Hello,

We sell roof-cleaning equipment to contractors through specialist dealers. We want a spraying drone for roofs, fed by a hose from a pump on the ground. We expect to sell 100 a year.

It must carry 10 kg of hanging hose and liquid, and take off at no more than 25 kg, the legal limit our customers fly under. Total lift should be at least twice the take-off weight, and after one motor fails it must still come down level. We need half an hour of hover without the hose, and ten minutes with the full load and a fifth of the charge left. One person must be able to restore the charge on site without tools.

The hose coupling has a G1/4 thread and brings 5 bar to the aircraft. Spray at least 2.8 litres a minute over an even strip at least 0.8 m wide, from half a metre up. Our dealers stock ISO 8169 tips, so it must take those.

It has to take off from a patch 2.1 m square. For transport, one person without tools must get it down to 1,000 mm wide, to pass between a van's wheel arches. The spray gear may come off with a key.

The electronics need IP64. A second radio link, independent of the first, must be able to cut the power. Dealers must be able to replace a damaged motor and its support with hand tools.

Parts and assembly should cost us under 7,000 euros. We mill, turn, weld, print and assemble ourselves. Local firms do sheet metal, casting, forging, extrusion, plastic and rubber moulding, thermoforming, springs, heat treatment, plating and circuit boards.

Regards,
Head of product

**Design reasoning**

**The weight to lift**

A 25 kg take-off less 10 kg of load leaves 15 kg for the aircraft. I set a budget of 14.4 kg. Carbon tube and laminate would suit that budget, but none of the customer's suppliers works them, and buying them in finished pulls against the 7,000 euro aim. I choose aluminium for the frame. The estimate then rises to 16.5 kg, or 26.5 kg with the full load. I size everything for that overshoot, but the aircraft must lose 1.5 kg. The plates, and all tubes but the lance and the threaded boom, weigh about 2.4 kg. In bought carbon, at 1.6 g/cm³ against 2.7, they would save 2.4 × (1 − 1.6/2.7) = 1.0 kg; the other 0.5 kg, the price and the strength at clamps and pins are to be worked out.

The weight is 26.5 × 9.81 = 260 N. Twice that is 520 N, or 87 N from each of six rotors. I rate each rotor at 100 N, and that is the load case for every arm.

**Six rotors in 2.1 metres**

With 60 mm between blade tips, four rotors in the corners would fill the patch with 1,020 mm propellers and give the most disc area. With one motor out, though, three are left and the aircraft cannot stay level. Eight rotors shrink to about 570 mm and add two more arms and motors. Six is the compromise. With one motor failed and its opposite idled, four carry 65 N each.

Six could be 660 mm across on a 1,440 mm motor circle. I use 590 mm on 1,300 mm, because the arms must also fold without striking the floor.

**Folding down, not up**

Each arm hinges 197 mm from the centre and 495 mm above the floor, and swings down 80 degrees. The point where the arm's axis meets the rotor's ends 61 mm above the floor, and the pod's rim about 21 mm. Arms 70 mm longer would hit the ground. Folded, with the blades swung back, the aircraft is about 829 mm across.

Folding upward would put thrust on the latch: 100 N × 453 mm over a 33 mm latch radius is 1.4 kN. Folding down, thrust presses the socket's back against the root block, and the latch only stops the arm from dropping. The latch is a sprung cross pin. A thumb pushes it in 6 mm to free the arm, and a 20 degree ramp pushes it aside when the arm is raised. The folded stop has no buffer, so the arm is lowered by hand.

**From rotor to centre**

The arm is a 30 × 1 mm tube of 6061-T6. At the socket's mouth the moment is 100 N × 396 mm = 39.6 N m. Over a section modulus of 639 mm³ that is 62 MPa, against about 240 at yield and 95 in fatigue. The 7075 socket is bonded and cross-bolted to the tube and hinges on a 6 mm pin of 420 stainless steel. Root blocks 50 mm high stand between a 3 mm and a 2 mm plate, which take the arm's moment as a push and a pull.

**Motor, blades and hover power**

The motor drives the propeller directly. At full thrust the ideal power is 12.2 m/s × 100 N = 1,220 W. At 60% rotor efficiency and 6,200 rpm that needs 3.1 N m, against a peak of 3.2: too close on a guessed efficiency, though the 87 N needed takes only 2.7. In loaded hover, 43 N needs about 1.4 N m, against 1.8 lasting. At 180 rpm a volt, 44.4 V gives 7,990 rpm unloaded, so there is speed in hand. Two 6800 bearings carry the hollow shaft, and its head and circlip take the thrust.

Blades of glass-filled nylon pivot on 9.8 mm bosses, so they fold and are thrown out by spin. A 40 g blade pulls about 2 kN at full speed, an estimate until blades are weighed. Whether the nylon eye bears that, wet and over many flights, must be worked out and proved by overspeed and by repeated starts and stops. A blade screw that worked loose could throw a blade, and thread locker alone may let go, so a pair of wedge-locking washers lies under each head. Their cams are steeper than the thread, so turning back only tightens the screw.

Without hose, ideal hover power is 6.35 m/s × 162 N = 1,030 W. I allow 1,900 W, an overall efficiency of 54%. Two 488 Wh packs then last 31 minutes, down to empty. Half an hour leaves under a minute to land, so the flight controller calls the pilot back at 15% of the charge, 146 Wh, which comes after 26 minutes. When it draws over 2,900 W it calls at a fifth, 195 Wh; either leaves at least three minutes, down to empty. If the pilot doesn't come, it lands by itself at 7%, and no sooner, because a sloping roof may lie below. At 15 kg half an hour takes 0.5 × 1,900 × (15/16.5)^1.5 = 823 Wh, leaving 153, so the call comes just after it. With full load the same efficiency gives 3,900 W, and 12 minutes to a reserve of a fifth. If it proves to be only 35%, loaded hover takes 6,000 W, lasts under 8 minutes and overloads the motors. A rotor must go on a test stand first.

**Spray ahead of the wash**

A boom under the body would be short and simple, but it would spray into the downwash. The front discs reach 563 + 295 = 858 mm ahead of the centre, so a lance carries the boom at 880 mm. Four nozzles at 305 mm put the outer tips 915 mm apart. At 0.8 litres a minute each, at 3 bar, they give 3.2. The tips are turned 8 degrees so that neighbouring fans pass each other.

The hose hangs 28 mm ahead of the centre, from an acetal block bolted through to the tray. Valve and flow meter follow in line. At 5 bar the liquid pushes the 16 mm lance out with 0.5 × 201 = 100 N. A pinch screw lying in a notch holds it, and its key takes the spray gear off.

**Packs, leads and the power cut**

The packs lie behind the centre, where they balance the lance and boom. They slide in through a rear door with two thumb screws, against a stop rail. I take 3 g for a hard stop: 4.98 kg × 9.81 × 3 = 147 N.

The supply passes a solid-state main switch. A termination receiver with its own cell opens it, whatever the main radio does. A distribution board feeds six keyed sockets, each through an 80 A fuse. Each arm's leads run inside its tube, with waves of slack for the fold. Each controller limits its own current to 60 A, but without the fuse a short in its leads could start a fire. The main switch and the packs' protection must wait for a fuse to blow, or all six rotors stop. How long they must wait, and what the fuse must be able to break, depend on the packs' short-circuit current, which is not known.

**A dry bay over a draining belly**

Sealing the whole aircraft would trap motor heat. Only the bay and canopy are sealed: walls bedded in grooves, foam at the root blocks, slit rubber seals round the leads, and a water-repellent vent for the barometer. The belly drains below, and a bulkhead keeps leaks off the packs. The motors are open, and their controllers are potted.

**Processes for a hundred a year**

At this volume, and for this price, only the blades earn injection moulds: 600 of each hand a year, whose aerofoil needs repeating exactly. That asks for cored roots and drafted grooves. Canopy, hood and pan are vacuum formed in ASA, so they have draft and generous radii. Door, skid tees, spine and nozzle caps are printed in PA12. Plates are routed, walls laser cut and the four side ones folded, tubes sawn and drilled in jigs, and blocks, sockets and pods milled. Motors are built from bought stators and magnet rings on turned parts.

**Assembly and the dealer's bench**

Blocks, standoffs and legs go on the lower plate first, then belly, board and switch. Arms are built with their motors on the bench and hinged on. Walls, upper plate, deck and canopy close the bay. Boom, packs and propellers come last. To change an arm, a dealer removes the canopy, frees the deck's leads and lifts it off, cuts the upper plate free of the sealant round the walls, pulls the arm's power plug and lead seal, and draws the clipped pins. If a short has blown the arm's fuse, which is soldered in, the dealer changes the distribution board too.

**Check against the brief**

- 10 kg load at 25 kg take-off: missed, at an estimated 26.5 kg. Under the legal limit the hose and liquid must stay below 8.5 kg.
- Lift twice the weight: 600/260 = 2.3 by rating; to be tested.
- Level descent after a motor failure: to be tested. Thrust suffices, but 65 N a rotor takes about 2.0 N m, above the 1.8 lasting, so the descent must be short: the flight controller starts it as soon as a rotor fails, while the pilot steers it off the roof. Heading control is doubtful, and yields to staying level.
- 30 minutes without hose: missed at 16.5 kg, once it keeps charge to land; at 15 kg, to be tested. 10 with full load: to be tested.
- Recharging without tools: met, by changing packs.
- G1/4 and ISO 8169: met; the inlet block is tapped G1/4, and the caps take the tips' 15 mm flange and 8 mm flats.
- 5 bar: not shown. Coupling and elbows are rated for 10 bar and the valve for 8, but hose and flow meter need a rating, and the whole line a pressure test.
- Flow: to be tested. The tips are rated for 3.2 litres a minute at 3 bar, but the losses in valve and strainers are not known.
- Strip: 0.915 m between outer tips; evenness not shown. From half a metre up each fan spreads 1.43 m. If it thins steadily to its edges, the roof gets about a fifth less 0.4 m from the middle. Larger outer tips may be needed, to be settled on a spray bench.
- Take-off patch: met, 1.89 m over the blades.
- Transport width: met, about 829 mm with the boom off.
- IP64: to be tested for the bay and canopy, where the walls press only lightly into their foam. The packs with their protection circuits, battery plugs, valve and flow meter lie outside it, in the draining belly, so they are bought sealed to IP64 themselves, the plugs when mated. The speed controllers are potted but have no IP rating yet; their maker must give one.
- Independent power cut: met, on 868 MHz against 2.4 GHz for control, with its own cell, aerial and lead to the switch.
- Arm replacement with hand tools: to be tested, because the upper plate must be cut from its sealant and bedded again.
- 7,000 euros: not costed, which must be done before release. Aluminium stock, formed covers and printed parts serve it; bought carbon pulls against it.

Other weak spots are the boom caps' washers, whose squeeze depends on the hand that tightens them, and the boom's wall beside their thread, which is 1 mm and tapers to 0.5 mm at the end face. The vent's air flow is unmeasured. The caps still need a stop, the thin wall a strength sum and the vent a measurement. The fans point straight down, so this is a machine for roofs, not walls.

Not yet in the model that follows, and all holding up its release:
- the 1.5 kg saving, plus what the packs' sealing weighs
- trips in the main switch and the packs that wait for the arm fuses, and a breaking capacity for those fuses that suits the packs' short-circuit current
- the flight controller's settings for its calls, its own landing and a failed rotor

design.py (build123d, millimetres) builds the pieces and their assembly, and ends with product, the parts list, where each made piece names the folder of its shop programs. Its other words: bodies: what moves as one, the first standing still; joins: how the copies of a body hold; joints: a tree, each at 0 in the pose drawn; stops: copies that meet at the end of a range; springs: their two ends; cables: drawn only; order: each copy with the way it comes from, and how far; show: about six seconds of the product at work; yearly: how many are made in a year; spec: the ratings, loads, sizes and flows of such a product; drives: what moves each axis; tools: tool points with their payload; balances: it walks, flies, swims or balances. Part 1 of 4:

FILE: design.py
"""Six-rotor spraying drone, fed by a hose from the ground: folding arms, folding blades and a four-nozzle boom on a lance."""

import functools
import math

from build123d import *


# Airframe
ARMS = 6
MOTOR_RADIUS = 650
DIHEDRAL = 6
ROOT_RADIUS, ROOT_Z = 190, 517  # where an arm's axis leaves its root block
ARM_LENGTH = (MOTOR_RADIUS - ROOT_RADIUS) / math.cos(math.radians(DIHEDRAL))
MOTOR_Z = ROOT_Z + ARM_LENGTH * math.sin(math.radians(DIHEDRAL))
BLADE_HEADINGS = (83, 152, 29, 82, 149, 33)

# Screws
PITCH = {2.5: 0.45, 3: 0.5, 4: 0.7, 5: 0.8, 6: 1}
CLEAR = {3: 3.4, 4: 4.5, 5: 5.5, 6: 6.4}
CAP_HEAD = {3: (5.5, 2.5), 4: (7, 3), 5: (8.5, 4), 6: (10, 5)}  # ISO 4762: head, key
BUTTON_HEAD = {3: (5.7, 1.65, 2), 4: (7.6, 2.2, 2.5)}  # ISO 7380: head, height, key
LOCK_NUT = {3: (5.5, 2.4, 4), 4: (7, 3.2, 5), 5: (8, 4.7, 6.2), 6: (10, 5.2, 7)}  # ISO 10511: flats, hexagon, height
TAPPING_D, TAPPING_L, TAPPING_PILOT = 2.9, 9.5, 2.3
G14_D, G14_PITCH, G14_CORE, G14_L = 13.16, 1.337, 11.8, 7  # G1/4 pipe thread
LEAD_IN = 0.4

# Centre body
PLATE_T, UPPER_T = 3, 2
BODY_Z = 484  # underside of the lower plate
BAY_H = 50
BAY_Z = BODY_Z + PLATE_T
UPPER_Z = BAY_Z + BAY_H
ROOF_Z = UPPER_Z + UPPER_T
PLATE_CORNERS = [(189.5, 27), (135, 45), (128, 112), (118, 151), (71, 178)]  # one quarter
PLATE_CORNER_R = 8
EDGE_BREAK = 0.3  # on both faces of the two plates, where a hand or a lead meets a cut edge
HATCH_D = 150
POCKET_DEPTH, POCKET_R, DRAIN_D = 1.8, 12, 4.5
POCKETS = [((0, -5), 70, 146), ((0, -134), 40, 36), *(((side * x, y), width, length) for side in (-1, 1) for x, y, width, length in ((104, 0, 44, 56), (57, -84, 36, 52), (57, 84, 36, 52)))]  # in the lower plate: middle, width, length
ROOF_WINDOWS = [((0, 116), 42, 54), *(((side * x, y), width, length) for side in (-1, 1) for x, y, width, length in ((108, 0, 34, 52), (97, -70, 36, 62), (97, 70, 36, 62), (55, -92, 30, 40), (55, 92, 30, 40)))]
WALL_T, WALL_BEND_R, WALL_GROOVE_W, ROOF_GROOVE_W, WALL_GROOVE_H, WALL_LAP = 1, 2, 1.5, 2.5, 1.2, 1.1
WALL_SEAL_X, WALL_SEAL_W, WALL_SEAL_T = -22, 6, 2  # on the root blocks' sides
FLANK_LINE = [(168, 25.8), (129, 41), (121, 122), (106, 132.8)]
END_WALL_Y, END_WALL_L = 158, 123.5
STANDOFF_D, STANDOFF_THREAD = 6, 9
DECK_POSTS = [(x, y) for x in (-72, 72) for y in (-50, 50)]
RIM_POSTS = [(x, y) for x in (-28, 28) for y in (-122, 122)]
POWER_WAY, SIGNAL_WAY = (0, 140), (0, -95)
LEAD_WAY_D, LEAD_SEAL_T, LEAD_SEAL_GRIP, LEAD_SEAL_SLIT, HOOD_WAY_D = 20, 3, 1, 0.2, 16.5
BAY_VENT, BAY_VENT_D, VENT_PATCH_D, VENT_PATCH_T = (0, -55), 20, 29, 0.3  # over the hood: the sealed bay and its barometer breathe here
AERIAL_X, AERIAL_Y, AERIAL_L, AERIAL_HOLE = 147, 10, 110, 6.5
SMA_D, SMA_PITCH, SMA_L = 6.35, 0.706, 9  # SMA bulkhead, 1/4-36
CAMERA_SIZE, CAMERA_LENS = 19, 12
MAIN_LEAD, ARM_LEAD, FEED_LEAD, SIGNAL_LEAD, COAX, LEAD_WEB = 7, 4, 3, 2.4, 2, 1.4
MAIN_LEAD_X, ARM_LEAD_X, FEED_LEAD_X = ((d + LEAD_WEB) / 2 for d in (MAIN_LEAD, ARM_LEAD, FEED_LEAD))  # half the pitch of a pair in its seal

# Root block and arm fold; the hinge's places are measured from the root, level and upright
BLOCK_L, BLOCK_W, BLOCK_WALL, BLOCK_INSIDE_R = 59, 48, 6, 5.5
BLOCK_SCREWS = [(x, y) for x in (-54, -19) for y in (-21, 21)]
BLOCK_THREAD = 8
BLOCK_POCKET_X, BLOCK_POCKET_L, BLOCK_POCKET_H, BLOCK_POCKET_FLOOR, BLOCK_NOTCH_H = -37.5, 23, 38, 1.2, 26
PARTITION_X, PARTITION_T, DRAIN_X = -33.5, 2.5, -20  # shuts the fold off from the bay
PIVOT, PIVOT_D, LUG_R = (7, -22), 6, 8
FOLD_ANGLE = 80
LATCH, LATCH_D, LATCH_NECK_D, LATCH_STROKE = (-11.5, 5.5), 8, 5, 6
LATCH_LAND, LATCH_NECK_L, LATCH_NECK_R, LATCH_HEAD_D, LATCH_HEAD_H, EYE_PLAY = 5, 10, 1, 13, 3, 0.2
LATCH_RADIUS = math.dist(PIVOT, LATCH)
PIN_PLAY, PIN_HEAD_D, PIN_HEAD_H, PIN_END, PIN_FLOAT, ROOT_R = 0.04, 9, 1.5, 2.5, 0.2, 0.5
CLIP_GROOVE_D, CLIP_GROOVE_W, CLIP_D, CLIP_T = 4, 0.8, 9, 0.7  # DIN 6799 4
SPRING_D, SPRING_WIRE, SPRING_COILS, SPRING_FREE, SPRING_SEAT_D, SPRING_SEAT = 7.5, 0.6, 7, 24, 7.8, 45
TONGUE_T, TONGUE_RIM, TONGUE_PLAY, KEYHOLE_W = 8, 9, 0.4, 5.5
NOSE_SWEEP, RAMP_ANGLE, RAMP_TIP = 37, 20, 2
LEAD_HOLE_Z, LEAD_HOLE_D, LEAD_HOLE_END, BLOCK_HOLE_Z, BLOCK_HOLE_CHAMFER = -6, 15, -5, -10, 1
ARM_LEAD_DROP, SIGNAL_LEAD_DROP = 3.5, 7.3  # under the middle of the block's holes, clear of the tongue
BUSH_BORE, BUSH_L, BUSH_GRIP = 11.5, 5, 0.4
SOCKET_D, SOCKET_W, SOCKET_L, SOCKET_FLOOR = 36, 35, 64, 6
CHEEK_T, CHEEK_L, CHEEK_END, HEEL_L, HEEL_R = 4, 34, 1, 9, 8
TUBE_D, TUBE_WALL, TUBE_L, TUBE_PLAY = 30, 1, 416, 0.15
CROSS_BOLT_X, CROSS_BOLT_HOLE = 40, 5.1

# Motor pod, measured from where the arm's axis meets the rotor's
POD_D, POD_WALL, POD_FLOOR, POD_TOP, POD_BOTTOM = 74, 1.6, 2, 14, -22
POD_CHAMFER, POD_RECESS_D, POD_RECESS_H, POD_VENT_D, POD_VENT_R, POD_VENT_PITCH = 1.2, 44, 1, 6.5, 31, 17
POD_SCREW_R, POD_COLUMN_D, POD_INSIDE_R, POD_BLEND_R = 31.5, 7.2, 4.5, 8
POD_SCREWS = [(POD_SCREW_R * math.cos(a), POD_SCREW_R * math.sin(a)) for a in (math.radians(45 + 90 * k) for k in range(4))]
POD_SEAT = ARM_LENGTH - SOCKET_FLOOR - TUBE_L
CLAMP_D, CLAMP_L, CLAMP_PLAY = 35, 42, 0.1
EAR_W, EAR_L, EAR_TOP, EAR_BOTTOM, EAR_R, EAR_ROOT_R, EAR_BLEND_R, EAR_SEAT_D = 50, 18, 4, -8, 3, 4.2, 5.2, 6
CLAMP_SCREWS = [(x, y) for x in (4.5, 12.5) for y in (-21, 21)]  # from the clamp's mouth
SLIT_W, SLIT_L, SLIT_SAW_D, SLIT_DEPTH = 1.2, 20, 32, 13.5
POD_PIN_D, POD_PIN_X, POD_PIN_WALL = 3, 36, 0.6  # ISO 8752, from the clamp's mouth
ESC_D, ESC_H, ESC_OUTLET_X, ESC_OUTLET_SIZE = 54, 16, 14, (8, 12, 9)

# Motor, measured from the top of the pod
BASE_T, BASE_PILOT_H, BASE_RECESS_D, BASE_RECESS_Z = 4, 2, 52, 1.5
BASE_PILOT_D = 2 * POD_SCREW_R - POD_COLUMN_D - 0.1
POST_D, POST_TOP, POST_STEP_D, POST_BORE = 24, 25, 27, 16.5
BASE_VENTS, BASE_VENT_D, BASE_VENT_R, PHASE_BUSH_BORE, PHASE_BUSH_L = 6, 11, 20, 9, 3
BEARING_BORE, BEARING_D, BEARING_W, BEARING_INNER_D, BEARING_SEAL_D, BEARING_SEAL_DROP = 10, 19, 5, 12.9, 16.6, 0.3  # 6800
WAVE_D, WAVE_BORE, WAVE_T, WAVE_H = 18.6, 15.3, 0.25, 1
BEARING_SEAT_R, SLIDING_SEAT_R = (BEARING_D - 0.01) / 2, (BEARING_D + 0.02) / 2
BEARING_LEVELS = (BASE_RECESS_Z, POST_TOP - BEARING_W)
WAVE_Z = BEARING_LEVELS[1] - WAVE_H
STATOR_D, STATOR_Z, STATOR_H, STATOR_SLOTS, STATOR_YOKE_D, COIL_END = 62, 8, 15, 24, 40, 2
BELL_D, BELL_WALL, BELL_Z, BELL_TOP, MAGNETS, AIR_GAP = 70, 1.5, 5, 27.5, 28, 0.4
MOTOR_H, CAP_SPIGOT_H, CAP_RIM_H, CAP_FLAT_D, CAP_BOSS_D = 32, 1.5, 3.8, 50, 12.6
FAN_SLOTS, FAN_SLOT_W, FAN_SLOT_R, FAN_SLOT_TOP = 12, 8, 24.5, 30.3
SHAFT_HEAD_D, SHAFT_HEAD_H, SHAFT_BORE, SHAFT_END, SHAFT_GRIP = 13, 1.5, 6.5, -1, 0.03
CIRCLIP_GROOVE_D, CIRCLIP_GROOVE_W, CIRCLIP_T = 9.6, 1.1, 1  # DIN 471 10 x 1
CIRCLIP_W, CIRCLIP_LUG, CIRCLIP_GAP, CIRCLIP_HOLE = 1.8, 3.3, 2.4, 1.5
CIRCLIP_Z = BASE_RECESS_Z - CIRCLIP_T
GLUE_PLAY = 0.06

# Propeller
PROP_D = 590
BLADE_PIVOT_X, BLADE_ROOT_R, BLADE_ROOT_T, BLADE_NECK_L = 23, 14, 8, 14
HUB_T, HUB_W, HUB_PILLAR_L, HUB_BOSS_D, HUB_LUG_R, HUB_BLEND_R = 4, 22, 17, 10, 4, 3.5
HUB_SCREWS = [(x, y) for x in (-4.5, 4.5) for y in (-15, 15)]
WASHER_T, WASHER_D, BLADE_PLAY, STRAP_T = 0.5, 22, 0.2, 3
BLADE_LOCK = (5.4, 10.8, 1.8)  # a pair of wedge-locking washers M5
DISC_BORE, DISC_D, DISC_T, DISC_FREE, DISC_GAP, SHIM_D = 10.2, 20, 0.5, 1.15, 0.9, 16  # DIN 2093 C 20 and DIN 988 10 x 16
HUB_GAP = DISC_GAP + BLADE_ROOT_T + 2 * WASHER_T
BLADE_L = PROP_D / 2 - BLADE_PIVOT_X
BLADE_EDGE, CHORD_STATIONS = 1, [0, 0.06, 0.18, 0.35, 0.55, 0.78, 1]
BLADE_SKIN, BLADE_GROOVE_W, BLADE_GROOVE_R, BLADE_GROOVE_L, BLADE_GROOVE_DRAFT = 4.2, 3.2, 9.7, 28, 1.5  # the root is cored from below, and ribbed
BLADE_INNER_GROOVE = (8.8, 44, 3.2)  # from, to, across
# along the blade, leading edge (across, up), trailing edge (across, up), thickness, camber
BLADE_NECK = (BLADE_NECK_L, (BLADE_ROOT_R, 0), (-BLADE_ROOT_R, 0), BLADE_ROOT_T, 0, BLADE_ROOT_T)
BLADE_ROWS = [
    (23, (14, 1), (-16, -2), 7.6, 0.3),
    (35, (15, 2), (-23, -8), 6.2, 0.8),
    (51, (17, 3), (-30, -14), 4.8, 1.6),
    (76, (19, 4), (-29, -12), 4, 1.9),
    (116, (18, 5), (-25, -6), 3.6, 1.8),
    (166, (16, 6), (-19, -1), 3.1, 1.5),
    (216, (13, 7), (-14, 2.5), 2.6, 1.2),
    (256, (10, 8), (-11, 5), 2.1, 0.9),
    (BLADE_L, (6, 8), (-9, 6), 1.6, 0.5),
]

# Canopy and spine
CANOPY_T, CANOPY_GAP, CANOPY_Z = 1.5, 1.4, 537.5
BRIM_TOP, BRIM_DRAFT, BRIM_R = 553, 14, 4
PAD_TOP, PAD_DRAFT, PAD_R, PAD_CORNERS = 562, 25, 3, [(110, -38), (183, -16), (183, 16), (110, 38)]  # over each root block
DOME_TOP, DOME_ARCH_R, DOME_FLAT_X, DOME_SLOPE, DOME_DRAFT, DOME_R = 602, 400, 58, 17, 15, 5
DOME_CORNERS = [(127, 20), (118, 108), (52, 169)]  # one quarter, on the brim
CANOPY_SCREW_RADII = (160, 173, 173, 160, 173, 173)
CANOPY_POST_H, CANOPY_POST_THREAD = PAD_TOP - CANOPY_T - ROOF_Z, 7.5
SPINE_TOP, SPINE_ARCH_R, SPINE_T, SPINE_DRAFT, SPINE_R = 615, 345, 1.5, 6, 6
SPINE_FLAT_X, SPINE_SLOPE, SPINE_FACET, SPINE_FACET_LEAN = 39, 32, (186, 546), 36  # the shoulders, and the foot of the facet at each end
SPINE_CORNERS = [(59, 70), (54, 135), (44, 187)]  # one quarter, at the canopy's rim
SPINE_SCREWS = [(x, a) for x in (-34, 34) for a in (-8, 8)]  # across, and degrees round the dome's arch
SPINE_BOSS_D, SPINE_PLAY, SEALING_BORE, SEALING_T, SEALING_GAP = 7, 0.4, 3, 1, 0.8
GASKET_T, GASKET_W, GASKET_OUT = 4, 3, 1.15

# Avionics
DECK_L, DECK_W, DECK_T, DECK_R = 164, 124, 2, 10
DECK_SLOTS, DECK_SLOT_L, DECK_SLOT_W = [(-34, 0), (34, 0)], 70, 12
DECK_Z = ROOF_Z + DECK_T
UNIT_Z = DECK_Z + 10.5  # where leads enter the units on the deck
CONTROLLER_AT, CONTROLLER_SIZE = (0, -10), (42, 60, 18)
SIGNAL_PLUG_SIZE, SIGNAL_PLUG_IN, SIGNAL_PLUG_YS = (8, 6, 4.5), 3.5, (-8, 8, 8, -8, -30, -30)
POWER_MODULE_AT, POWER_MODULE_SIZE = (-61, -20), (34, 48, 15)
RECEIVER_AT, RECEIVER_SIZE = (61, -18), (30, 38, 15)
TERMINATOR_AT = (-61, 26)
GNSS_AT, GNSS_D, GNSS_H, STAND_H, STAND_D, STAND_FOOT_D, STAND_TOP_D = (0, -100), 50, 15, 24, 9, 20, 32
SWITCH_AT, SWITCH_SIZE = (0, 92), (64, 36, 30)
BOARD_FLATS, BOARD_T, BOARD_LIFT, BOARD_HOLE, BOARD_POST_FLATS = 104, 3, 12, 3.2, 5.5
BOARD_Z = BAY_Z + BOARD_LIFT
BOARD_POSTS = [(x, y) for x in (-43, 43) for y in (-25, 25)]
STUDS = [(-11, 2), (11, 2)]  # battery plus, battery minus
TERMINAL_W, TERMINAL_H, TERMINAL_THREAD, TERMINAL_PINS, TERMINAL_PITCH, TERMINAL_PIN_D, LOCK_WASHER = 13, 9, 8, 5, 2.54, 1.5, (6.1, 11.8, 1.6)
LUG_W, LUG_T, LUG_REACH, LUG_D, LUG_BORE, LUG_BARREL = 12, 2, 24, 7.5, 5.5, 11
XT60_R, XT60_SIZE, XT60_NOSE, XT60_PITCH, XT60_PIN_R, XT60_PIN_D = 44, (8, 15.6, 8.2), 7, 7.2, 38, 2.7
FEED_AT = (-34, -18)  # the power module's socket on the board
FUSE_R, FUSE_SIZE = 28, (12, 11, 5)  # between the power terminals and each arm socket's pins

# Legs and skids
SKID_X, SKID_NOSE, SKID_L, SKID_D, LEG_WALL = 256, -266, 500, 20, 1
SLEEVE_D, SLEEVE_L, SLEEVE_CHAMFER, SLEEVE_GRIP, PLUG_GRIP = 36, 115, 4, 0.6, 0.5
SKID_Z = SLEEVE_D / 2
LEG_Y, LEG_D, LEG_L, LEG_SPLAY = 80, 18, 465, 18.5
LEG_REACH = (BODY_Z - SKID_Z) / math.cos(math.radians(LEG_SPLAY))
LEG_TOP_X = SKID_X - LEG_REACH * math.sin(math.radians(LEG_SPLAY))
LEG_SOCKET_D, LEG_SOCKET_L, LEG_SOCKET_FLOOR, LEG_SOCKET_FLAT = 24, 46, 12, 23
LEG_FLANGE_L, LEG_FLANGE_W, LEG_FLANGE_T, LEG_FLANGE_R = 48, 26, 9, 5
LEG_SCREWS = [(x, y) for x in (-6.5, 6.5) for y in (-18, 18)]
LEG_BOLT, LEG_BOLT_HOLE = 18, CLEAR[3]  # from each end of a leg
TEE_D, TEE_L, TEE_BRANCH_D, TEE_BRANCH_L, TEE_FLAT, TEE_SEAT_D, TEE_BOLT_Y, PRINT_PLAY = 25, 50, 23, 46, 24.4, 8, 18, 0.4

# Belly: a hood and a pan round the battery tray
BELLY_W, BELLY_NOSE, BELLY_TAIL, BELLY_NOSE_R, BELLY_T = 210, -325, 225, 90, 1.5
BELLY_SEAM, BELLY_LAP, BELLY_PLAY = 405, 3, 0.8
SPACER_H, HANGER_D, HANGER_SPIGOT, BOND_LINE = 15, 12, 2, 0.1
HOOD_TOP, HOOD_R, HOOD_DRAFT = BODY_Z - SPACER_H, 20, 11
PAN_Z, PAN_R, PAN_DRAFT = 337, 21, 3
DOOR_DEPTH, DOOR_T, DOOR_R, DOOR_BOSS_D, DOOR_FLANGE, DOOR_GASKET_T, DOOR_GAP = 12, 1.6, 8, 10, 6, 2, 1.4
DOOR_SEAT, DOOR_SCREW_L = DOOR_DEPTH + 0.6, 20
TRAY_Z = PAN_Z + BELLY_T
TRAY_TOP = TRAY_Z + PLATE_T
TRAY_W, TRAY_NOSE, TRAY_NOSE_W, TRAY_CORNER_R = 158, -298, 48, 10
TRAY_WINDOWS = [((side * x, y), width, length) for side in (-1, 1) for x, y, width, length in ((31, 50, 50, 72), (31, 134, 50, 72), (43, -70, 42, 80), (43, -166, 42, 92))]
RAIL_SIZE, RAIL_T, RAIL_X, RAIL_NOSE, STOP_RAIL_L = 15, 1.5, 67, -234, 132
POST_X, POST_YS, RAIL_BOLT_X, RAIL_BOLT_Y, STOP_BOLT_X, STOP_BOLT_IN = 73, (-125, 0, 125), 74, -222, 45, 8.5
TRAY_POST_D, TRAY_POST_THREAD, DOOR_POST_W = 8, 14, 8
PAN_WASHER = (4.3, 12, 1)  # ISO 7093 M4
PAD_D, PAD_HOLE = 9, 9.5  # pads and screw heads pass through the pan and bear on the tray
TRAY_POST_Z = TRAY_TOP + RAIL_T
TRAY_POST_H, DOOR_POST_H = HOOD_TOP - HANGER_SPIGOT - TRAY_POST_Z, HOOD_TOP - BELLY_T - TRAY_POST_Z
DOOR_POST_Y = BELLY_TAIL - DOOR_POST_W / 2
PAN_DRAINS = [(x, y) for x in (-41, 41) for y in (-200, -42, 155)]
BATTERY_SIZE, BATTERY_Y, CUSHION_L, CUSHION_T, CUSHION_SQUEEZE, MAT_W, MAT_T = (62, 206, 91), 4, 116, 4, 1, 116, 2
LOOP_W, LOOP_H, LOOP_REACH, LOOP_Z = 20, 40, 20, 6  # the webbing that a pack is drawn out by
BATTERY_Z = TRAY_TOP + MAT_T
STOP_Y = BATTERY_Y - CUSHION_T
BULKHEAD_T, BULKHEAD_PLAY, LIP_L, LIP_T, LIP_RIB_H, LIP_RIB_XS = 1.2, 0.6, 22, 2, 22, (-50, 0, 50)
LIP_Z = BATTERY_Z + BATTERY_SIZE[2] + CUSHION_T - CUSHION_SQUEEZE
STRAP_Y, STRAP_W, WEBBING_T, STRAP_CHANNEL, STRAP_SLOT = 190, 20, 1, 1.2, 4
PLUG_X, PLUG_Y, PLUG_SIZE, PLUG_NOSE, CONTACT_GRIP = 38, POWER_WAY[1], (24, 18, 20), 10, 0.04

# Liquid
LANCE_Z, LANCE_D, LANCE_WALL, LANCE_SEAT = 321, 16, 2, -212
BOOM_Y, BOOM_D, BOOM_WALL, BOOM_L, NOZZLES, NOZZLE_PITCH, FEED_D, NOZZLE_FEED_D = -880, 14, 1.5, 954, 4, 305, 8, 3
NOZZLE_XS = [(k - (NOZZLES - 1) / 2) * NOZZLE_PITCH for k in range(NOZZLES)]
SEAL_ENTRY_L, SEAL_ENTRY_H = 1.5, 0.5  # the taper on a tube that enters an O-ring
HOLDER_W, HOLDER_H, HOLDER_CHAMFER, HOLDER_BOLT_X, HOLDER_PLAY = 42, 31, 2, 15, 0.15
LANCE_CLAMP_FRONT, LANCE_CLAMP_L, LANCE_CLAMP_H, LANCE_CLAMP_BOLT_Y, LANCE_CLAMP_THREAD, LANCE_SLIT_W = -304, 24, 28, -286, 10.5, 2
PINCH_X, PINCH_Y, PINCH_THREAD, NOTCH_D = 9.2, -297, 11, 4.2  # the pinch screw lies in a notch of the lance
MANIFOLD_FRONT, MANIFOLD_L, MANIFOLD_BOLT_Y, MANIFOLD_SEAL = -238, 46, -226, 7
INLET_FRONT, INLET_L, INLET_H, INLET_BOLT_Y, INLET_Y = -54, 40, 16, -46, -28
COUPLING_SEAL_D = 14  # bore of the O-ring in a recess under the coupling's hexagon
PORT_BOSS_D, PORT_BOSS_H, PORT_HOLE_D = 20, TRAY_TOP - PAN_Z, 21  # through pan and tray, so that a spanner reaches each elbow
HOSE_D, HOSE_BORE, HOSE_L, HOSE_INSERT = 8, 5.5, 47, 18.5
ELBOW_H, ELBOW_REACH, ELBOW_D, VALVE_L, METER_L = 15.5, 23.5, 15, 52, 50
FITTING_W, FITTING_SCREW_X, FITTING_THREAD, VALVE_H, METER_H = 26, 9, 10, 56, 38
HOSE_GAP = HOSE_L - 2 * HOSE_INSERT
PIPE_Z = TRAY_TOP + ELBOW_H
VALVE_Y = INLET_Y - ELBOW_REACH - HOSE_GAP - VALVE_L / 2
METER_Y = VALVE_Y - VALVE_L / 2 - HOSE_GAP - METER_L / 2
OUTLET_Y = METER_Y - METER_L / 2 - HOSE_GAP - ELBOW_REACH
PORT_THREAD = 9
CORD, SEAL_GROOVE_W, SEAL_GROOVE_H, LANCE_END_PLAY = 1.5, 2, 1.2, 0.5
BOOM_TEE_D, BOOM_TEE_TIP_D, BOOM_TEE_L, BOOM_TEE_HEAD, BOOM_TEE_GRIP, BOOM_TEE_BORE = 26, 19, 66, 12, 36, 10
BOOM_TEE_NECK_D, BOOM_TEE_NECK_L = 23, 3
LANCE_L = LANCE_SEAT - BOOM_Y - BOOM_TEE_L + BOOM_TEE_GRIP
BOOM_CAP_D, BOOM_CAP_L, BOOM_CAP_BORE, BOND_PLAY = 18, 14, 8, 0.25
BOOM_THREAD_D, BOOM_THREAD_PITCH, BOOM_THREAD_L, BOOM_CAP_STUB, BOOM_CAP_RELIEF = 12, 1, 11, 10, 3
CAP_WASHER, CAP_WASHER_GAP = (10.5, 16, 1.5), 1.2
NOZZLE_HEAD_D, NOZZLE_HEAD_L, NOZZLE_SHOULDER, NOZZLE_SEAL_X, NOZZLE_SET_X = 26, 26, 14, 4.2, 9.3
SET_SCREW_L, DIMPLE_D, DIMPLE_H, DIMPLE_SEAT = 6, 2.5, 0.25, 0.1
NOZZLE_STEM_D, NOZZLE_L = 18, 46
BAYONET_D, BAYONET_W, BAYONET_H, BAYONET_DROP, BAYONET_ROOT_R = 22.5, 6, 4, 36, 1.5
BAYONET_RAMP_L, BAYONET_RAMP_H, DETENT, DETENT_R, DETENT_ANGLE = 4, 0.8, 0.3, 0.8, 19
TIP_FLANGE_D, TIP_FLANGE_T, TIP_D, TIP_FLATS, TIP_L, FAN_TURN = 15, 2, 12.3, 8, 9, 8  # ISO 8169 flat-fan tip, turned so that the fans pass each other
STRAINER_D, STRAINER_L, STRAINER_FLANGE_T = 11, 34.5, 1.5  # its check-valve strainer
TIP_GASKET, TIP_GASKET_GAP = (8, 17.5, 2), 1.6
NOZZLE_CAP_D, NOZZLE_CAP_TOP, NOZZLE_CAP_FLOOR, WING_SPAN, WING_T, WING_H = 27, 33, 2, 39, 6, 13

UP = (Align.CENTER, Align.CENTER, Align.MIN)
DOWN = (Align.CENTER, Align.CENTER, Align.MAX)
X, Y, Z = Vector(1, 0, 0), Vector(0, 1, 0), Vector(0, 0, 1)


def polar(radius, degrees, across=0):
    a = math.radians(degrees)
    return radius * math.cos(a) - across * math.sin(a), radius * math.sin(a) + across * math.cos(a)


def all_round(quarter):
    """The corners of an outline that is symmetric both ways, from those of one quarter."""
    half = quarter + [(-x, y) for x, y in reversed(quarter)]
    return half + [(-x, -y) for x, y in half]


def at(point, way=Z):
    """A place whose z axis points that way."""
    return Location(Plane(point, z_dir=way))


def hole(point, way, d, depth):
    with Locations(at(point, way)):
        Cylinder(d / 2, depth, align=UP, mode=Mode.SUBTRACT)


def tapped(point, way, d, depth):
    """A blind thread, drilled three pitches deeper than it is tapped."""
    hole(point, way, d, depth)
    hole(point, way, d - PITCH[d], depth + 3 * PITCH[d])


def lead_in(point, way, d, size=LEAD_IN):
    with Locations(at(point, way)):
        Cone(d / 2 + size, d / 2 - size, 2 * size, align=UP, mode=Mode.SUBTRACT)


def turned(profile):
    """Revolves corners (radius, z) about z."""
    with BuildSketch(Plane.XZ) as half:
        Polygon(*profile, align=None)
    revolve(half.sketch, Axis.Z)


def round_roots(part, corners, radius):
    """Fillets the inside corners (radius, z) of a turned piece."""
    fillet([e for e in part.edges().filter_by(GeomType.CIRCLE) if any(math.dist((e.radius, e.arc_center.Z), corner) < 0.01 for corner in corners)], radius)


def windows(places):
    """Rounded rectangles: middle, width, length."""
    with BuildSketch() as sketch:
        for middle, width, length in places:
            with Locations(middle):
                RectangleRounded(width, length, POCKET_R)
    return sketch.sketch


def tube(d, wall, length):
    with BuildSketch() as ring:
        Circle(d / 2)
        Circle(d / 2 - wall, mode=Mode.SUBTRACT)
    extrude(ring.sketch, length)


ARM_ANGLES = [k * 360 / ARMS for k in range(ARMS)]
BLOCK_HOLES = [polar(ROOT_RADIUS + x, a, y) for a in ARM_ANGLES for x, y in BLOCK_SCREWS]
LEGS = [(side, y) for side in (1, -1) for y in (-LEG_Y, LEG_Y)]
LEG_HOLES = [(side * LEG_TOP_X + dx, y + dy) for side, y in LEGS for dx, dy in LEG_SCREWS]
CANOPY_POSTS = [polar(r, a) for r, a in zip(CANOPY_SCREW_RADII, ARM_ANGLES)]
TRAY_POSTS = [(x, y) for x in (-POST_X, POST_X) for y in POST_YS]
DOOR_POSTS = [(x, DOOR_POST_Y) for x in (-POST_X, POST_X)]
RAIL_BOLTS = [(x, RAIL_BOLT_Y) for x in (-RAIL_BOLT_X, RAIL_BOLT_X)] + [(x, STOP_Y - STOP_BOLT_IN) for x in (-STOP_BOLT_X, STOP_BOLT_X)]
HOLDER_BOLTS = [(x, y) for y in (LANCE_CLAMP_BOLT_Y, MANIFOLD_BOLT_Y, INLET_BOLT_Y) for x in (-HOLDER_BOLT_X, HOLDER_BOLT_X)]
FITTING_SCREWS = [(x, y) for y in (VALVE_Y, METER_Y) for x in (-FITTING_SCREW_X, FITTING_SCREW_X)]
PORTS = [(0, INLET_Y), (0, OUTLET_Y)]
XT60_PINS = [polar(XT60_PIN_R, a, side * XT60_PITCH / 2) for a in ARM_ANGLES for side in (-1, 1)]
AERIALS = [(-AERIAL_X, AERIAL_Y), (AERIAL_X, AERIAL_Y)]
BLOCK_DRAINS = [polar(ROOT_RADIUS + DRAIN_X, a) for a in ARM_ANGLES]
TERMINAL_GRID = [((i - TERMINAL_PINS // 2) * TERMINAL_PITCH, (j - TERMINAL_PINS // 2) * TERMINAL_PITCH) for i in range(TERMINAL_PINS) for j in range(TERMINAL_PINS)]
POD_VENTS = [polar(POD_VENT_R, side + k * POD_VENT_PITCH) for side in range(0, 360, 90) for k in (-1, 0, 1)]
BASE_VENT_PLACES = [polar(BASE_VENT_R, k * 360 / BASE_VENTS) for k in range(BASE_VENTS)]
PLUG_SCREWS = [(x + dx, PLUG_Y) for x in (-PLUG_X, PLUG_X) for dx in (-PLUG_SIZE[0] / 3, PLUG_SIZE[0] / 3)]
HANGERS = TRAY_POSTS + PLUG_SCREWS

# Holes through the flat pieces: diameter, places
LOWER_PLATE_HOLES = [(CLEAR[3], BLOCK_HOLES + LEG_HOLES + DECK_POSTS + RIM_POSTS + BOARD_POSTS + PLUG_SCREWS), (CLEAR[4], TRAY_POSTS), (DRAIN_D, BLOCK_DRAINS), (AERIAL_HOLE, AERIALS), (LEAD_WAY_D, [POWER_WAY, SIGNAL_WAY]), (BAY_VENT_D, [BAY_VENT])]
UPPER_PLATE_HOLES = [(CLEAR[3], BLOCK_HOLES + DECK_POSTS + RIM_POSTS + CANOPY_POSTS + [GNSS_AT]), (HATCH_D, [(0, 0)])]
DECK_HOLES = [(CLEAR[3], DECK_POSTS)]
TRAY_HOLES = [(CLEAR[3], FITTING_SCREWS), (CLEAR[4], TRAY_POSTS + DOOR_POSTS + RAIL_BOLTS + HOLDER_BOLTS), (PORT_HOLE_D, PORTS)]
PAN_HOLES = [(CLEAR[3], FITTING_SCREWS), (CLEAR[4], DOOR_POSTS + RAIL_BOLTS), (DRAIN_D, PAN_DRAINS), (PAD_HOLE, TRAY_POSTS + HOLDER_BOLTS), (PORT_HOLE_D, PORTS)]
HOOD_HOLES = [(CLEAR[4], DOOR_POSTS), (TRAY_POST_D + BOND_PLAY, HANGERS), (HOOD_WAY_D, [POWER_WAY, SIGNAL_WAY])]


def pierce(holes, z, depth):
    for d, places in holes:
        with Locations(*((x, y, z) for x, y in places)):
            Cylinder(d / 2, depth, align=UP, mode=Mode.SUBTRACT)


# ---------------------------------------------------------------- canopy and belly


def plate_outline(grow=0):
    with BuildSketch() as outline:
        Polygon(*all_round(PLATE_CORNERS), align=None)
        if grow:
            offset(amount=grow, kind=Kind.INTERSECTION)
        fillet(outline.vertices(), PLATE_CORNER_R + max(grow, 0))
    return outline.sketch


def drafted(corners, grow, level, z0, z1, draft):
    """A prism from z0 to z1 that narrows upward; at the height level its outline is that of the corners, grown."""
    with BuildPart() as prism:
        for z in (z0, z1):
            with BuildSketch(Plane.XY.offset(z)):
                Polygon(*corners, align=None)
                offset(amount=grow - (z - level) * math.tan(math.radians(draft)), kind=Kind.INTERSECTION)
        loft(ruled=True)
    return prism.part


@functools.cache
def canopy_form(inset=0, drop=0):
    """The canopy as a solid: a star-shaped brim, a pad over each arm and an arched, faceted dome. inset moves every face inward, drop lengthens the skirt."""
    foot, axis_z = CANOPY_Z - drop, DOME_TOP - DOME_ARCH_R
    with BuildPart() as brim:
        add(drafted(all_round(PLATE_CORNERS), CANOPY_GAP + (CANOPY_T - inset) / math.cos(math.radians(BRIM_DRAFT)), CANOPY_Z, foot, BRIM_TOP - inset, BRIM_DRAFT))
        fillet([e for e in brim.edges() if e.bounding_box().size.Z > 1], PLATE_CORNER_R + BRIM_R - inset)
        fillet(brim.edges().group_by(Axis.Z)[-1], BRIM_R - inset)
    with BuildPart() as dome:
        reach = 2 * DOME_CORNERS[0][0]
        crest = (DOME_FLAT_X - inset * math.tan(math.radians(DOME_SLOPE / 2)), DOME_TOP - inset)
        eave = (reach, crest[1] - (reach - crest[0]) * math.tan(math.radians(DOME_SLOPE)))
        with BuildSketch(Plane.XZ):
            Polygon((reach, axis_z + 1), eave, crest, (-crest[0], crest[1]), (-reach, eave[1]), (-reach, axis_z + 1), align=None)
        revolve(axis=Axis((0, 0, axis_z), X), revolution_arc=360)
    with BuildPart() as crown:
        base = BRIM_TOP - 8
        add(drafted(all_round(DOME_CORNERS), -inset / math.cos(math.radians(DOME_DRAFT)), BRIM_TOP, base, DOME_TOP + 2, DOME_DRAFT))
        fillet([e for e in crown.edges() if e.bounding_box().size.Z > 1], 4 * DOME_R - inset)
        add(dome.part.rotate(Axis((0, 0, axis_z), X), 180), mode=Mode.INTERSECT)
    with BuildPart() as pad:
        add(drafted(PAD_CORNERS, -inset / math.cos(math.radians(PAD_DRAFT)), BRIM_TOP, BRIM_TOP - PAD_R, PAD_TOP - inset, PAD_DRAFT))
        fillet([e for e in pad.edges() if e.bounding_box().size.Z > 1], 3 * PAD_R - inset)
        fillet(pad.edges().group_by(Axis.Z)[-1], PAD_R - inset)
    with BuildPart() as form:
        add(brim.part)
        with PolarLocations(0, ARMS):
            add(pad.part)
        add(crown.part)
    return form.part


def arch_place(x, degrees, lift=0):
    """A place on the flat of the dome, lift above it, with z square to the arch."""
    return Pos(x, 0, DOME_TOP - DOME_ARCH_R) * Rot(degrees, 0, 0) * Pos(0, 0, DOME_ARCH_R + lift)


def make_canopy():
    with BuildPart() as canopy:
        add(canopy_form())
        add(canopy_form(CANOPY_T, 2), mode=Mode.SUBTRACT)
        pierce([(CLEAR[3], CANOPY_POSTS)], PAD_TOP - 2 * CANOPY_T, 3 * CANOPY_T)
        with Locations(*(arch_place(x, a) for x, a in SPINE_SCREWS)):
            Cylinder(CLEAR[3] / 2, 4 * CANOPY_T, mode=Mode.SUBTRACT)
    return canopy.part


def spine_form(inset=0, drop=0):
    """An arched band with sloping shoulders, and a facet at each end."""
    axis_z, reach = SPINE_TOP - SPINE_ARCH_R, 2 * SPINE_FLAT_X
    with BuildPart() as arch:
        crest = (SPINE_FLAT_X - inset * math.tan(math.radians(SPINE_SLOPE / 2)), SPINE_TOP - inset)
        eave = crest[1] - (reach - crest[0]) * math.tan(math.radians(SPINE_SLOPE))
        with BuildSketch(Plane.XZ) as section:
            Polygon((reach, axis_z + 1), (reach, eave), crest, (-crest[0], crest[1]), (-reach, eave), (-reach, axis_z + 1), align=None)
            fillet(section.vertices().group_by(Axis.Y)[-1], SPINE_R - inset)
        revolve(axis=Axis((0, 0, axis_z), X))
    with BuildPart() as form:
        add(drafted(all_round(SPINE_CORNERS), -inset, CANOPY_Z, CANOPY_Z - drop, SPINE_TOP + 2, SPINE_DRAFT))
        fillet([e for e in form.edges() if e.bounding_box().size.Z > 1], 2 * SPINE_R - inset)
        add(arch.part.rotate(Axis((0, 0, axis_z), X), 180), mode=Mode.INTERSECT)
        for side in (-1, 1):
            out, up = polar(1, SPINE_FACET_LEAN)
            split(bisect_by=Plane((0, side * SPINE_FACET[0], SPINE_FACET[1]), z_dir=(0, side * out, up)).offset(-inset), keep=Keep.BOTTOM)
    return form.part


def make_spine():
    """The raised cover along the canopy."""
    with BuildPart() as bosses:
        with Locations(*(arch_place(x, a, SEALING_GAP) for x, a in SPINE_SCREWS)):
            Cylinder(SPINE_BOSS_D / 2, SPINE_TOP - CANOPY_Z, align=UP)
        add(spine_form(SPINE_T / 2), mode=Mode.INTERSECT)
    with BuildPart() as spine:
        add(spine_form())
        add(spine_form(SPINE_T, 2), mode=Mode.SUBTRACT)
        add(canopy_form(-SPINE_PLAY, 4), mode=Mode.SUBTRACT)
        add(bosses.part)
        with Locations(*(arch_place(x, a) for x, a in SPINE_SCREWS)):
            Cylinder(TAPPING_PILOT / 2, TAPPING_L - 0.5, align=UP, mode=Mode.SUBTRACT)
    return spine.part


@functools.cache
def belly_form(top, inset=0, drop=0, tail=BELLY_TAIL):
    """The hood (top) or the pan as a solid, standing on its rim at z = 0, with its tail cut square."""
    height, edge, draft, step = (HOOD_TOP - BELLY_SEAM, HOOD_R, HOOD_DRAFT, 0) if top else (BELLY_SEAM + BELLY_LAP - PAN_Z, PAN_R, PAN_DRAFT, BELLY_T + BELLY_PLAY)
    with BuildPart() as form:
        with BuildSketch(Plane.XY.offset(-drop)):
            grow = drop * math.tan(math.radians(draft)) - inset - step
            RectangleRounded(BELLY_W + 2 * grow, 2 * (grow - BELLY_NOSE) + 2 * BELLY_NOSE_R, BELLY_NOSE_R + grow)
        extrude(amount=height + drop - inset, taper=draft)
        fillet(form.edges().group_by(Axis.Z)[-1], edge - inset)
    with BuildPart() as cut:
        add(Pos(0, BELLY_NOSE_R, 0) * form.part)
        split(bisect_by=Plane((0, tail, 0), z_dir=-Y))
    return cut.part


def make_hood():
    with BuildPart() as hood:
        add(belly_form(True))
        add(belly_form(True, BELLY_T, 2, BELLY_TAIL + 2), mode=Mode.SUBTRACT)
        pierce(HOOD_HOLES, 0, HOOD_TOP - BELLY_SEAM)
    return hood.part


def make_pan():
    """Formed rim down, like the hood, and turned over to fit."""
    with BuildPart() as pan:
        add(belly_form(False))
        add(belly_form(False, BELLY_T, 2, BELLY_TAIL + 2), mode=Mode.SUBTRACT)
        pierce(PAN_HOLES, 0, BELLY_SEAM + BELLY_LAP - PAN_Z)
    return pan.part


HANGER_PROFILE = [(0, -HANGER_SPIGOT), (TRAY_POST_D / 2 - LEAD_IN / 2, -HANGER_SPIGOT), (TRAY_POST_D / 2, LEAD_IN / 2 - HANGER_SPIGOT), (TRAY_POST_D / 2, BOND_LINE), (HANGER_D / 2, BOND_LINE), (HANGER_D / 2, SPACER_H), (0, SPACER_H)]


def make_hood_hanger():
    """Bonded in the hood; its spigot passes through, so that no screw clamps the hood."""
    with BuildPart() as hanger:
        turned(HANGER_PROFILE)
        hole((0, 0, SPACER_H), -Z, CLEAR[4], SPACER_H + HANGER_SPIGOT)
    return hanger.part


def door_outline(inset=0):
    """Its middle lies at the seam; y is up."""
    high, low = HOOD_TOP - BELLY_SEAM, PAN_Z - BELLY_SEAM
    half = [(BELLY_W / 2 + low * math.tan(math.radians(PAN_DRAFT)), low), (BELLY_W / 2, 0), (BELLY_W / 2 - high * math.tan(math.radians(HOOD_DRAFT)), high)]
    with BuildSketch() as rim:
        Polygon(*half, *((-x, y) for x, y in reversed(half)), align=None)
        fillet(rim.vertices().group_by(Axis.Y)[-1], HOOD_R)
        fillet(rim.vertices().group_by(Axis.Y)[0], PAN_R)
        fillet([v for v in rim.vertices() if abs(v.Y) < 1], BELLY_NOSE_R)
        if inset:
            offset(amount=-inset)
    return rim.sketch


DOOR_RIB_Z = BATTERY_Y + BATTERY_SIZE[1] - CUSHION_SQUEEZE + CUSHION_T - BELLY_TAIL - DOOR_GAP


def make_door():
    """Lies with its rim on z = 0. Its bosses seat on the door posts, and its rib presses a cushion on the packs.."""
    screws = [(x, 0) for x, _ in DOOR_POSTS]
    with BuildPart() as door:
        extrude(door_outline(), DOOR_DEPTH)
        fillet(door.edges().group_by(Axis.Z)[-1], DOOR_R)
        offset(amount=-DOOR_T, openings=door.faces().sort_by(Axis.Z)[0])
        extrude(door_outline(DOOR_T / 2) - door_outline(DOOR_FLANGE), DOOR_T)
        with Locations(*((x, y, -DOOR_GAP) for x, y in screws)):
            Cylinder(DOOR_BOSS_D / 2, DOOR_GAP + DOOR_SEAT, align=UP)
        Box(2 * POST_X, DOOR_T, DOOR_DEPTH - DOOR_T / 2, align=UP)
        with Locations((0, 0, DOOR_RIB_Z)):
            Box(CUSHION_L, DOOR_T, -DOOR_RIB_Z, align=UP)
            Box(CUSHION_L, RAIL_SIZE, DOOR_T, align=UP)
        pierce([(CLEAR[4], screws)], -DOOR_GAP, DOOR_GAP + DOOR_SEAT)
    return door.part


def make_door_gasket():
    """The ends of hood and pan press into it.."""
    with BuildPart() as gasket:
        extrude(door_outline() - door_outline(DOOR_FLANGE), DOOR_GASKET_T)
    return gasket.part


def make_bulkhead():
    """Keeps a leak off the packs, and its lip holds their front ends down. It slides down the two middle posts onto the rails.."""
    foot, top, inset = TRAY_TOP + RAIL_SIZE, HOOD_TOP - BELLY_T - BULKHEAD_PLAY, BELLY_T + BULKHEAD_PLAY
    with BuildPart() as room:
        add(Pos(0, 0, BELLY_SEAM) * belly_form(True, inset))
        split(bisect_by=Plane.XY.offset(BELLY_SEAM + BELLY_LAP + BULKHEAD_PLAY))
        add(Pos(0, 0, BELLY_SEAM + BELLY_LAP) * Rot(0, 180, 0) * belly_form(False, inset, BULKHEAD_PLAY))
    with BuildPart() as wall:
        with Locations((0, STOP_Y, foot)):
            Box(BELLY_W, BULKHEAD_T, top - foot, align=(Align.CENTER, Align.MAX, Align.MIN))
        add(room.part, mode=Mode.INTERSECT)
        posts = [(x, POST_YS[1]) for x in (-POST_X, POST_X)]
        with Locations(*((x, y, foot) for x, y in posts)):
            Cylinder((TRAY_POST_D + PRINT_PLAY) / 2 + BULKHEAD_T, top - foot, align=UP)
        pierce([(TRAY_POST_D + PRINT_PLAY, posts)], foot, top - foot)
        with Locations((0, STOP_Y, LIP_Z)):
            Box(CUSHION_L, LIP_L, LIP_T, align=(Align.CENTER, Align.MIN, Align.MIN))
        with BuildSketch(*(Plane.YZ.offset(x) for x in LIP_RIB_XS)):
            Polygon((STOP_Y, LIP_Z + LIP_T), (STOP_Y + LIP_L, LIP_Z + LIP_T), (STOP_Y, LIP_Z + LIP_T + LIP_RIB_H), align=None)
        extrude(amount=BULKHEAD_T / 2, both=True)
    return wall.part


# ---------------------------------------------------------------- arm fold

LEVEL = Plane.XZ.rotated((0, DIHEDRAL, 0))  # level and upright, seen from the rising arm


BLOCK_BOTTOM, BLOCK_TOP, BLOCK_GAP, TONGUE_WAY = BAY_Z - ROOT_Z, UPPER_Z - ROOT_Z, BLOCK_W - 2 * BLOCK_WALL, TONGUE_T + 2 * TONGUE_PLAY


def block_pocket():
    with BuildSketch(Plane.XZ) as pocket:
        with Locations((BLOCK_POCKET_X, (BLOCK_BOTTOM + BLOCK_TOP) / 2)):
            RectangleRounded(BLOCK_POCKET_L, BLOCK_POCKET_H, BLOCK_INSIDE_R)
    return pocket.sketch


def block_notch():
    """Through both sides, behind the partition."""
    with BuildSketch(Plane.XZ) as notch:
        with Locations((PARTITION_X - PARTITION_T - BLOCK_INSIDE_R, (BLOCK_BOTTOM + BLOCK_TOP) / 2)):
            RectangleRounded(BLOCK_L / 2, BLOCK_NOTCH_H, BLOCK_INSIDE_R, align=(Align.MAX, Align.CENTER))
    return notch.sketch


def block_hollow():
    """Ahead of the partition lies the tongue's room, which drains through the lower plate; behind it the block is open to the bay."""
    with BuildSketch(Plane.XY.offset(BLOCK_BOTTOM)) as hollow:
        for front, length in ((-BLOCK_WALL, -BLOCK_WALL - PARTITION_X), (PARTITION_X - PARTITION_T, BLOCK_L)):
            with Locations((front, 0)):
                RectangleRounded(length, BLOCK_GAP, BLOCK_INSIDE_R, align=(Align.MAX, Align.CENTER))
    return hollow.sketch


def make_root_block():
    """Origin at the root; x points along the arm."""
    with BuildPart() as block:
        with BuildSketch(Plane.XZ):
            with Locations((0, BLOCK_BOTTOM)):
                Rectangle(BLOCK_L, BAY_H, align=(Align.MAX, Align.MIN))
            with Locations(PIVOT):
                Circle(LUG_R)
                Rectangle(PIVOT[0], 2 * LUG_R, align=(Align.MAX, Align.CENTER))
        extrude(amount=BLOCK_W / 2, both=True)
        for side in (-1, 1):
            extrude(Pos(0, side * (BLOCK_GAP / 2 + BLOCK_POCKET_FLOOR), 0) * block_pocket(), BLOCK_WALL, dir=side * Y, mode=Mode.SUBTRACT)
        extrude(block_notch(), BLOCK_W, both=True, mode=Mode.SUBTRACT)
        extrude(block_hollow(), BAY_H, mode=Mode.SUBTRACT)
        Box(BLOCK_L, BLOCK_GAP, 2 * BAY_H, align=(Align.MIN, Align.CENTER, Align.CENTER), mode=Mode.SUBTRACT)  # leaves the two lugs
        with Locations((0, 0, LEAD_HOLE_Z)):  # the tongue swings through this slot
            Box(2 * BLOCK_WALL, TONGUE_WAY, BAY_H, align=UP, mode=Mode.SUBTRACT)
        hole((0, 0, BLOCK_HOLE_Z), -X, LEAD_WAY_D, PARTITION_T - PARTITION_X)
        lead_in((0, 0, BLOCK_HOLE_Z), -X, LEAD_WAY_D, BLOCK_HOLE_CHAMFER)
        hole((PIVOT[0], -BLOCK_W / 2, PIVOT[1]), Y, PIVOT_D, BLOCK_W)
        for d, depth in ((PIVOT_D, BLOCK_W), (SPRING_SEAT_D, SPRING_SEAT), (LATCH_D, BLOCK_W / 2)):
            hole((LATCH[0], -BLOCK_W / 2, LATCH[1]), Y, d, depth)
        lead_in((PIVOT[0], -BLOCK_W / 2, PIVOT[1]), Y, PIVOT_D)
        lead_in((LATCH[0], -BLOCK_W / 2, LATCH[1]), Y, LATCH_D)
        for x, y in BLOCK_SCREWS:
            tapped((x, y, BLOCK_BOTTOM), Z, 3, BLOCK_THREAD)
            tapped((x, y, BLOCK_TOP), -Z, 3, BLOCK_THREAD)
    return block.part


SOCKET_CREST = (0, SOCKET_D / 2 / math.cos(math.radians(DIHEDRAL)))

def socket_side():
    """The socket's side outline in level coordinates: its back bears on the block when open, its heel when folded."""
    heel = FOLD_ANGLE - 90
    foot = Vector(PIVOT) + Vector(polar(0, heel, -PIVOT[0]))
    corner = foot - Vector(polar(foot.X / math.cos(math.radians(heel)), heel))
    toe = foot + Vector(polar(HEEL_L, heel))
    edge = SOCKET_D / 2 + CHEEK_END
    mouth = [polar(x, DIHEDRAL, z) for x, z in ((CHEEK_L + 2 * CHEEK_END, -edge), (SOCKET_L, -edge), (SOCKET_L, edge))]
    with BuildSketch() as side:
        Polygon((corner.X, corner.Y), (toe.X, toe.Y), *mouth, SOCKET_CREST, align=None)
        fillet(side.vertices().sort_by_distance(corner)[0], HEEL_R)
    return side.sketch


EYE_ANGLE = math.degrees(math.atan2(LATCH[1] - PIVOT[1], LATCH[0] - PIVOT[0]))
NOSE_ANGLE, RAMP_L = EYE_ANGLE + NOSE_SWEEP, (TONGUE_T - RAMP_TIP) / math.tan(math.radians(RAMP_ANGLE))


def socket_tongue():
    """Reaches into the block and carries the latch's eye; its nose runs on beside the keyhole."""
    top, bottom = Vector(SOCKET_CREST), LATCH[1] - TONGUE_RIM
    reach = top - Vector(LATCH)
    shoulder = Vector(LATCH) + Vector(polar(TONGUE_RIM, math.degrees(math.atan2(reach.Y, reach.X) + math.acos(TONGUE_RIM / reach.length))))
    (root_in, tip_in), (root_out, tip_out) = ([Vector(PIVOT) + Vector(polar(r, a)) for a in (EYE_ANGLE, NOSE_ANGLE)] for r in (LATCH_RADIUS, LATCH_RADIUS + TONGUE_RIM))
    with BuildSketch() as tongue:
        with BuildLine():
            Polyline(shoulder, top, (0, bottom), (LATCH[0], bottom))
            RadiusArc((LATCH[0], bottom), shoulder, TONGUE_RIM)
        make_face()
        with BuildLine():
            RadiusArc(tip_in, root_in, LATCH_RADIUS)
            Line(root_in, root_out)
            RadiusArc(tip_out, root_out, LATCH_RADIUS + TONGUE_RIM)
            Line(tip_out, tip_in)
        make_face()
    return tongue.sketch


def latch_ramp():
    """The slope on the nose that pushes the latch aside as the arm is raised; its x runs uphill from the nose's tip."""
    foot = LEVEL.from_local_coords(Vector(PIVOT) + Vector(polar(LATCH_RADIUS, NOSE_ANGLE))) + Y * (RAMP_TIP - TONGUE_T / 2)
    along, (run, rise) = LEVEL.from_local_coords(polar(1, NOSE_ANGLE - 90)), polar(1, RAMP_ANGLE)
    return Plane(foot, x_dir=along * run + Y * rise, z_dir=Y * run - along * rise)


def keyhole():
    """An arc about the pivot: the way out of the eye for the latch's neck."""
    with BuildSketch() as slot:
        with BuildLine(mode=Mode.PRIVATE):
            way_out = CenterArc(PIVOT, LATCH_RADIUS, EYE_ANGLE, NOSE_SWEEP + 2)
        SlotArc(way_out, KEYHOLE_W)
    return slot.sketch


def make_arm_socket():
    """Origin at the root; x is the tube's axis."""
    with BuildPart() as tongue:
        extrude(LEVEL * socket_tongue(), TONGUE_T / 2, both=True)
        Cylinder(SOCKET_D / 2, 2 * SOCKET_L, rotation=(0, 90, 0), mode=Mode.INTERSECT)
        split(bisect_by=latch_ramp(), keep=Keep.BOTTOM)
    with BuildPart() as socket:
        with BuildSketch(Plane.YZ.offset(-SOCKET_FLOOR)):
            Circle(SOCKET_D / 2)
        extrude(amount=SOCKET_L + SOCKET_FLOOR)
        with Locations((CHEEK_L, 0, 0)):
            Box(CHEEK_L + SOCKET_FLOOR, SOCKET_W, SOCKET_D, align=(Align.MAX, Align.CENTER, Align.MAX))
        extrude(LEVEL * socket_side(), SOCKET_W / 2, both=True, mode=Mode.INTERSECT)
        with Locations((0, 0, -SOCKET_D / 2)):  # leaves the two cheeks
            Box(3 * SOCKET_L, SOCKET_W - 2 * CHEEK_T, SOCKET_D, align=DOWN, mode=Mode.SUBTRACT)
        hole((SOCKET_L, 0, 0), -X, TUBE_D + TUBE_PLAY, SOCKET_L - SOCKET_FLOOR)
        lead_in((SOCKET_L, 0, 0), -X, TUBE_D + TUBE_PLAY)
        add(tongue.part)
        extrude(LEVEL * keyhole(), TONGUE_T, both=True, mode=Mode.SUBTRACT)
        hole((SOCKET_L, 0, LEAD_HOLE_Z), -X, LEAD_HOLE_D, SOCKET_L - LEAD_HOLE_END)
        for centre, d in ((PIVOT, PIVOT_D), (LATCH, LATCH_D + EYE_PLAY)):
            hole(LEVEL.from_local_coords((*centre, SOCKET_W)), Y, d, 2 * SOCKET_W)
        hole((CROSS_BOLT_X, -SOCKET_W, 0), Y, CROSS_BOLT_HOLE, 2 * SOCKET_W)
    return socket.part


PIN_R, LAND_R = (PIVOT_D - PIN_PLAY) / 2, (LATCH_D - PIN_PLAY) / 2


def clip_end(z):
    """The end of a hinge or latch pin, from its groove at z."""
    r, groove = PIN_R, CLIP_GROOVE_D / 2
    return [(r, z), (groove, z), (groove, z + CLIP_GROOVE_W), (r, z + CLIP_GROOVE_W), (r, z + PIN_END - LEAD_IN), (r - LEAD_IN, z + PIN_END), (0, z + PIN_END)]


HINGE_PIN_PROFILE = [(0, -PIN_HEAD_H), (PIN_HEAD_D / 2, -PIN_HEAD_H), (PIN_HEAD_D / 2, 0), (PIN_R, 0), *clip_end(BLOCK_W + PIN_FLOAT)]
LATCH_SHOULDER = (BLOCK_W + TONGUE_T) / 2
LATCH_NECK = (LATCH_SHOULDER - LATCH_LAND - LATCH_NECK_L, LATCH_SHOULDER - LATCH_LAND)
LATCH_PIN_PROFILE = [
    (0, -LATCH_STROKE - LATCH_HEAD_H), (LATCH_HEAD_D / 2, -LATCH_STROKE - LATCH_HEAD_H), (LATCH_HEAD_D / 2, -LATCH_STROKE), (LAND_R, -LATCH_STROKE),
    (LAND_R, LATCH_NECK[0]), (LATCH_NECK_D / 2, LATCH_NECK[0]), (LATCH_NECK_D / 2, LATCH_NECK[1]), (LAND_R - LEAD_IN, LATCH_NECK[1]), (LAND_R, LATCH_NECK[1] + LEAD_IN),
    (LAND_R, LATCH_SHOULDER), (PIN_R, LATCH_SHOULDER), *clip_end(BLOCK_W),
]
SPRING_Z = LATCH_SHOULDER + ROOT_R / 5  # it seats on the shoulder's root
SPRING_FITTED = SPRING_SEAT - SPRING_Z


def make_hinge_pin():
    with BuildPart() as pin:
        turned(HINGE_PIN_PROFILE)
        round_roots(pin, [(PIN_R, 0)], ROOT_R)
    return pin.part


def make_latch_pin():
    """Its land fills the tongue's eye; pushed in by a thumb or by the tongue's ramp, its neck lets the tongue pass."""
    with BuildPart() as pin:
        turned(LATCH_PIN_PROFILE)
        round_roots(pin, [(LAND_R, -LATCH_STROKE), (PIN_R, LATCH_SHOULDER)], ROOT_R)
        round_roots(pin, [(LATCH_NECK_D / 2, z) for z in LATCH_NECK], LATCH_NECK_R)
    return pin.part


def make_latch_spring():
    with BuildPart() as spring:
        tube(SPRING_D, SPRING_WIRE, SPRING_FITTED)
    return spring.part


ARM_TUBE_HOLES = [(CROSS_BOLT_X - SOCKET_FLOOR, CROSS_BOLT_HOLE), (TUBE_L - CLAMP_L + POD_PIN_X, POD_PIN_D)]  # along the tube, diameter


def make_arm_tube():
    """Both cross holes are drilled in one jig, which sets the rotor's axis square to the fold's."""
    with BuildPart() as arm:
        tube(TUBE_D, TUBE_WALL, TUBE_L)
        for z, d in ARM_TUBE_HOLES:
            hole((0, -TUBE_D, z), Y, d, 2 * TUBE_D)
    return arm.part


def lead_seal(bores):
    """A rubber disc with a bore for each lead (x, y, diameter), slit to the rim so that it goes on behind the plugs.."""
    d = LEAD_WAY_D + LEAD_SEAL_GRIP
    with BuildPart() as seal:
        with BuildSketch():
            Circle(d / 2)
            for x, y, bore in bores:
                with Locations((x, y)):
                    Circle(bore / 2, mode=Mode.SUBTRACT)
                    Rectangle(d, LEAD_SEAL_SLIT, math.degrees(math.atan2(y, x)), align=(Align.MIN, Align.CENTER), mode=Mode.SUBTRACT)
        extrude(amount=LEAD_SEAL_T)
    return seal.part
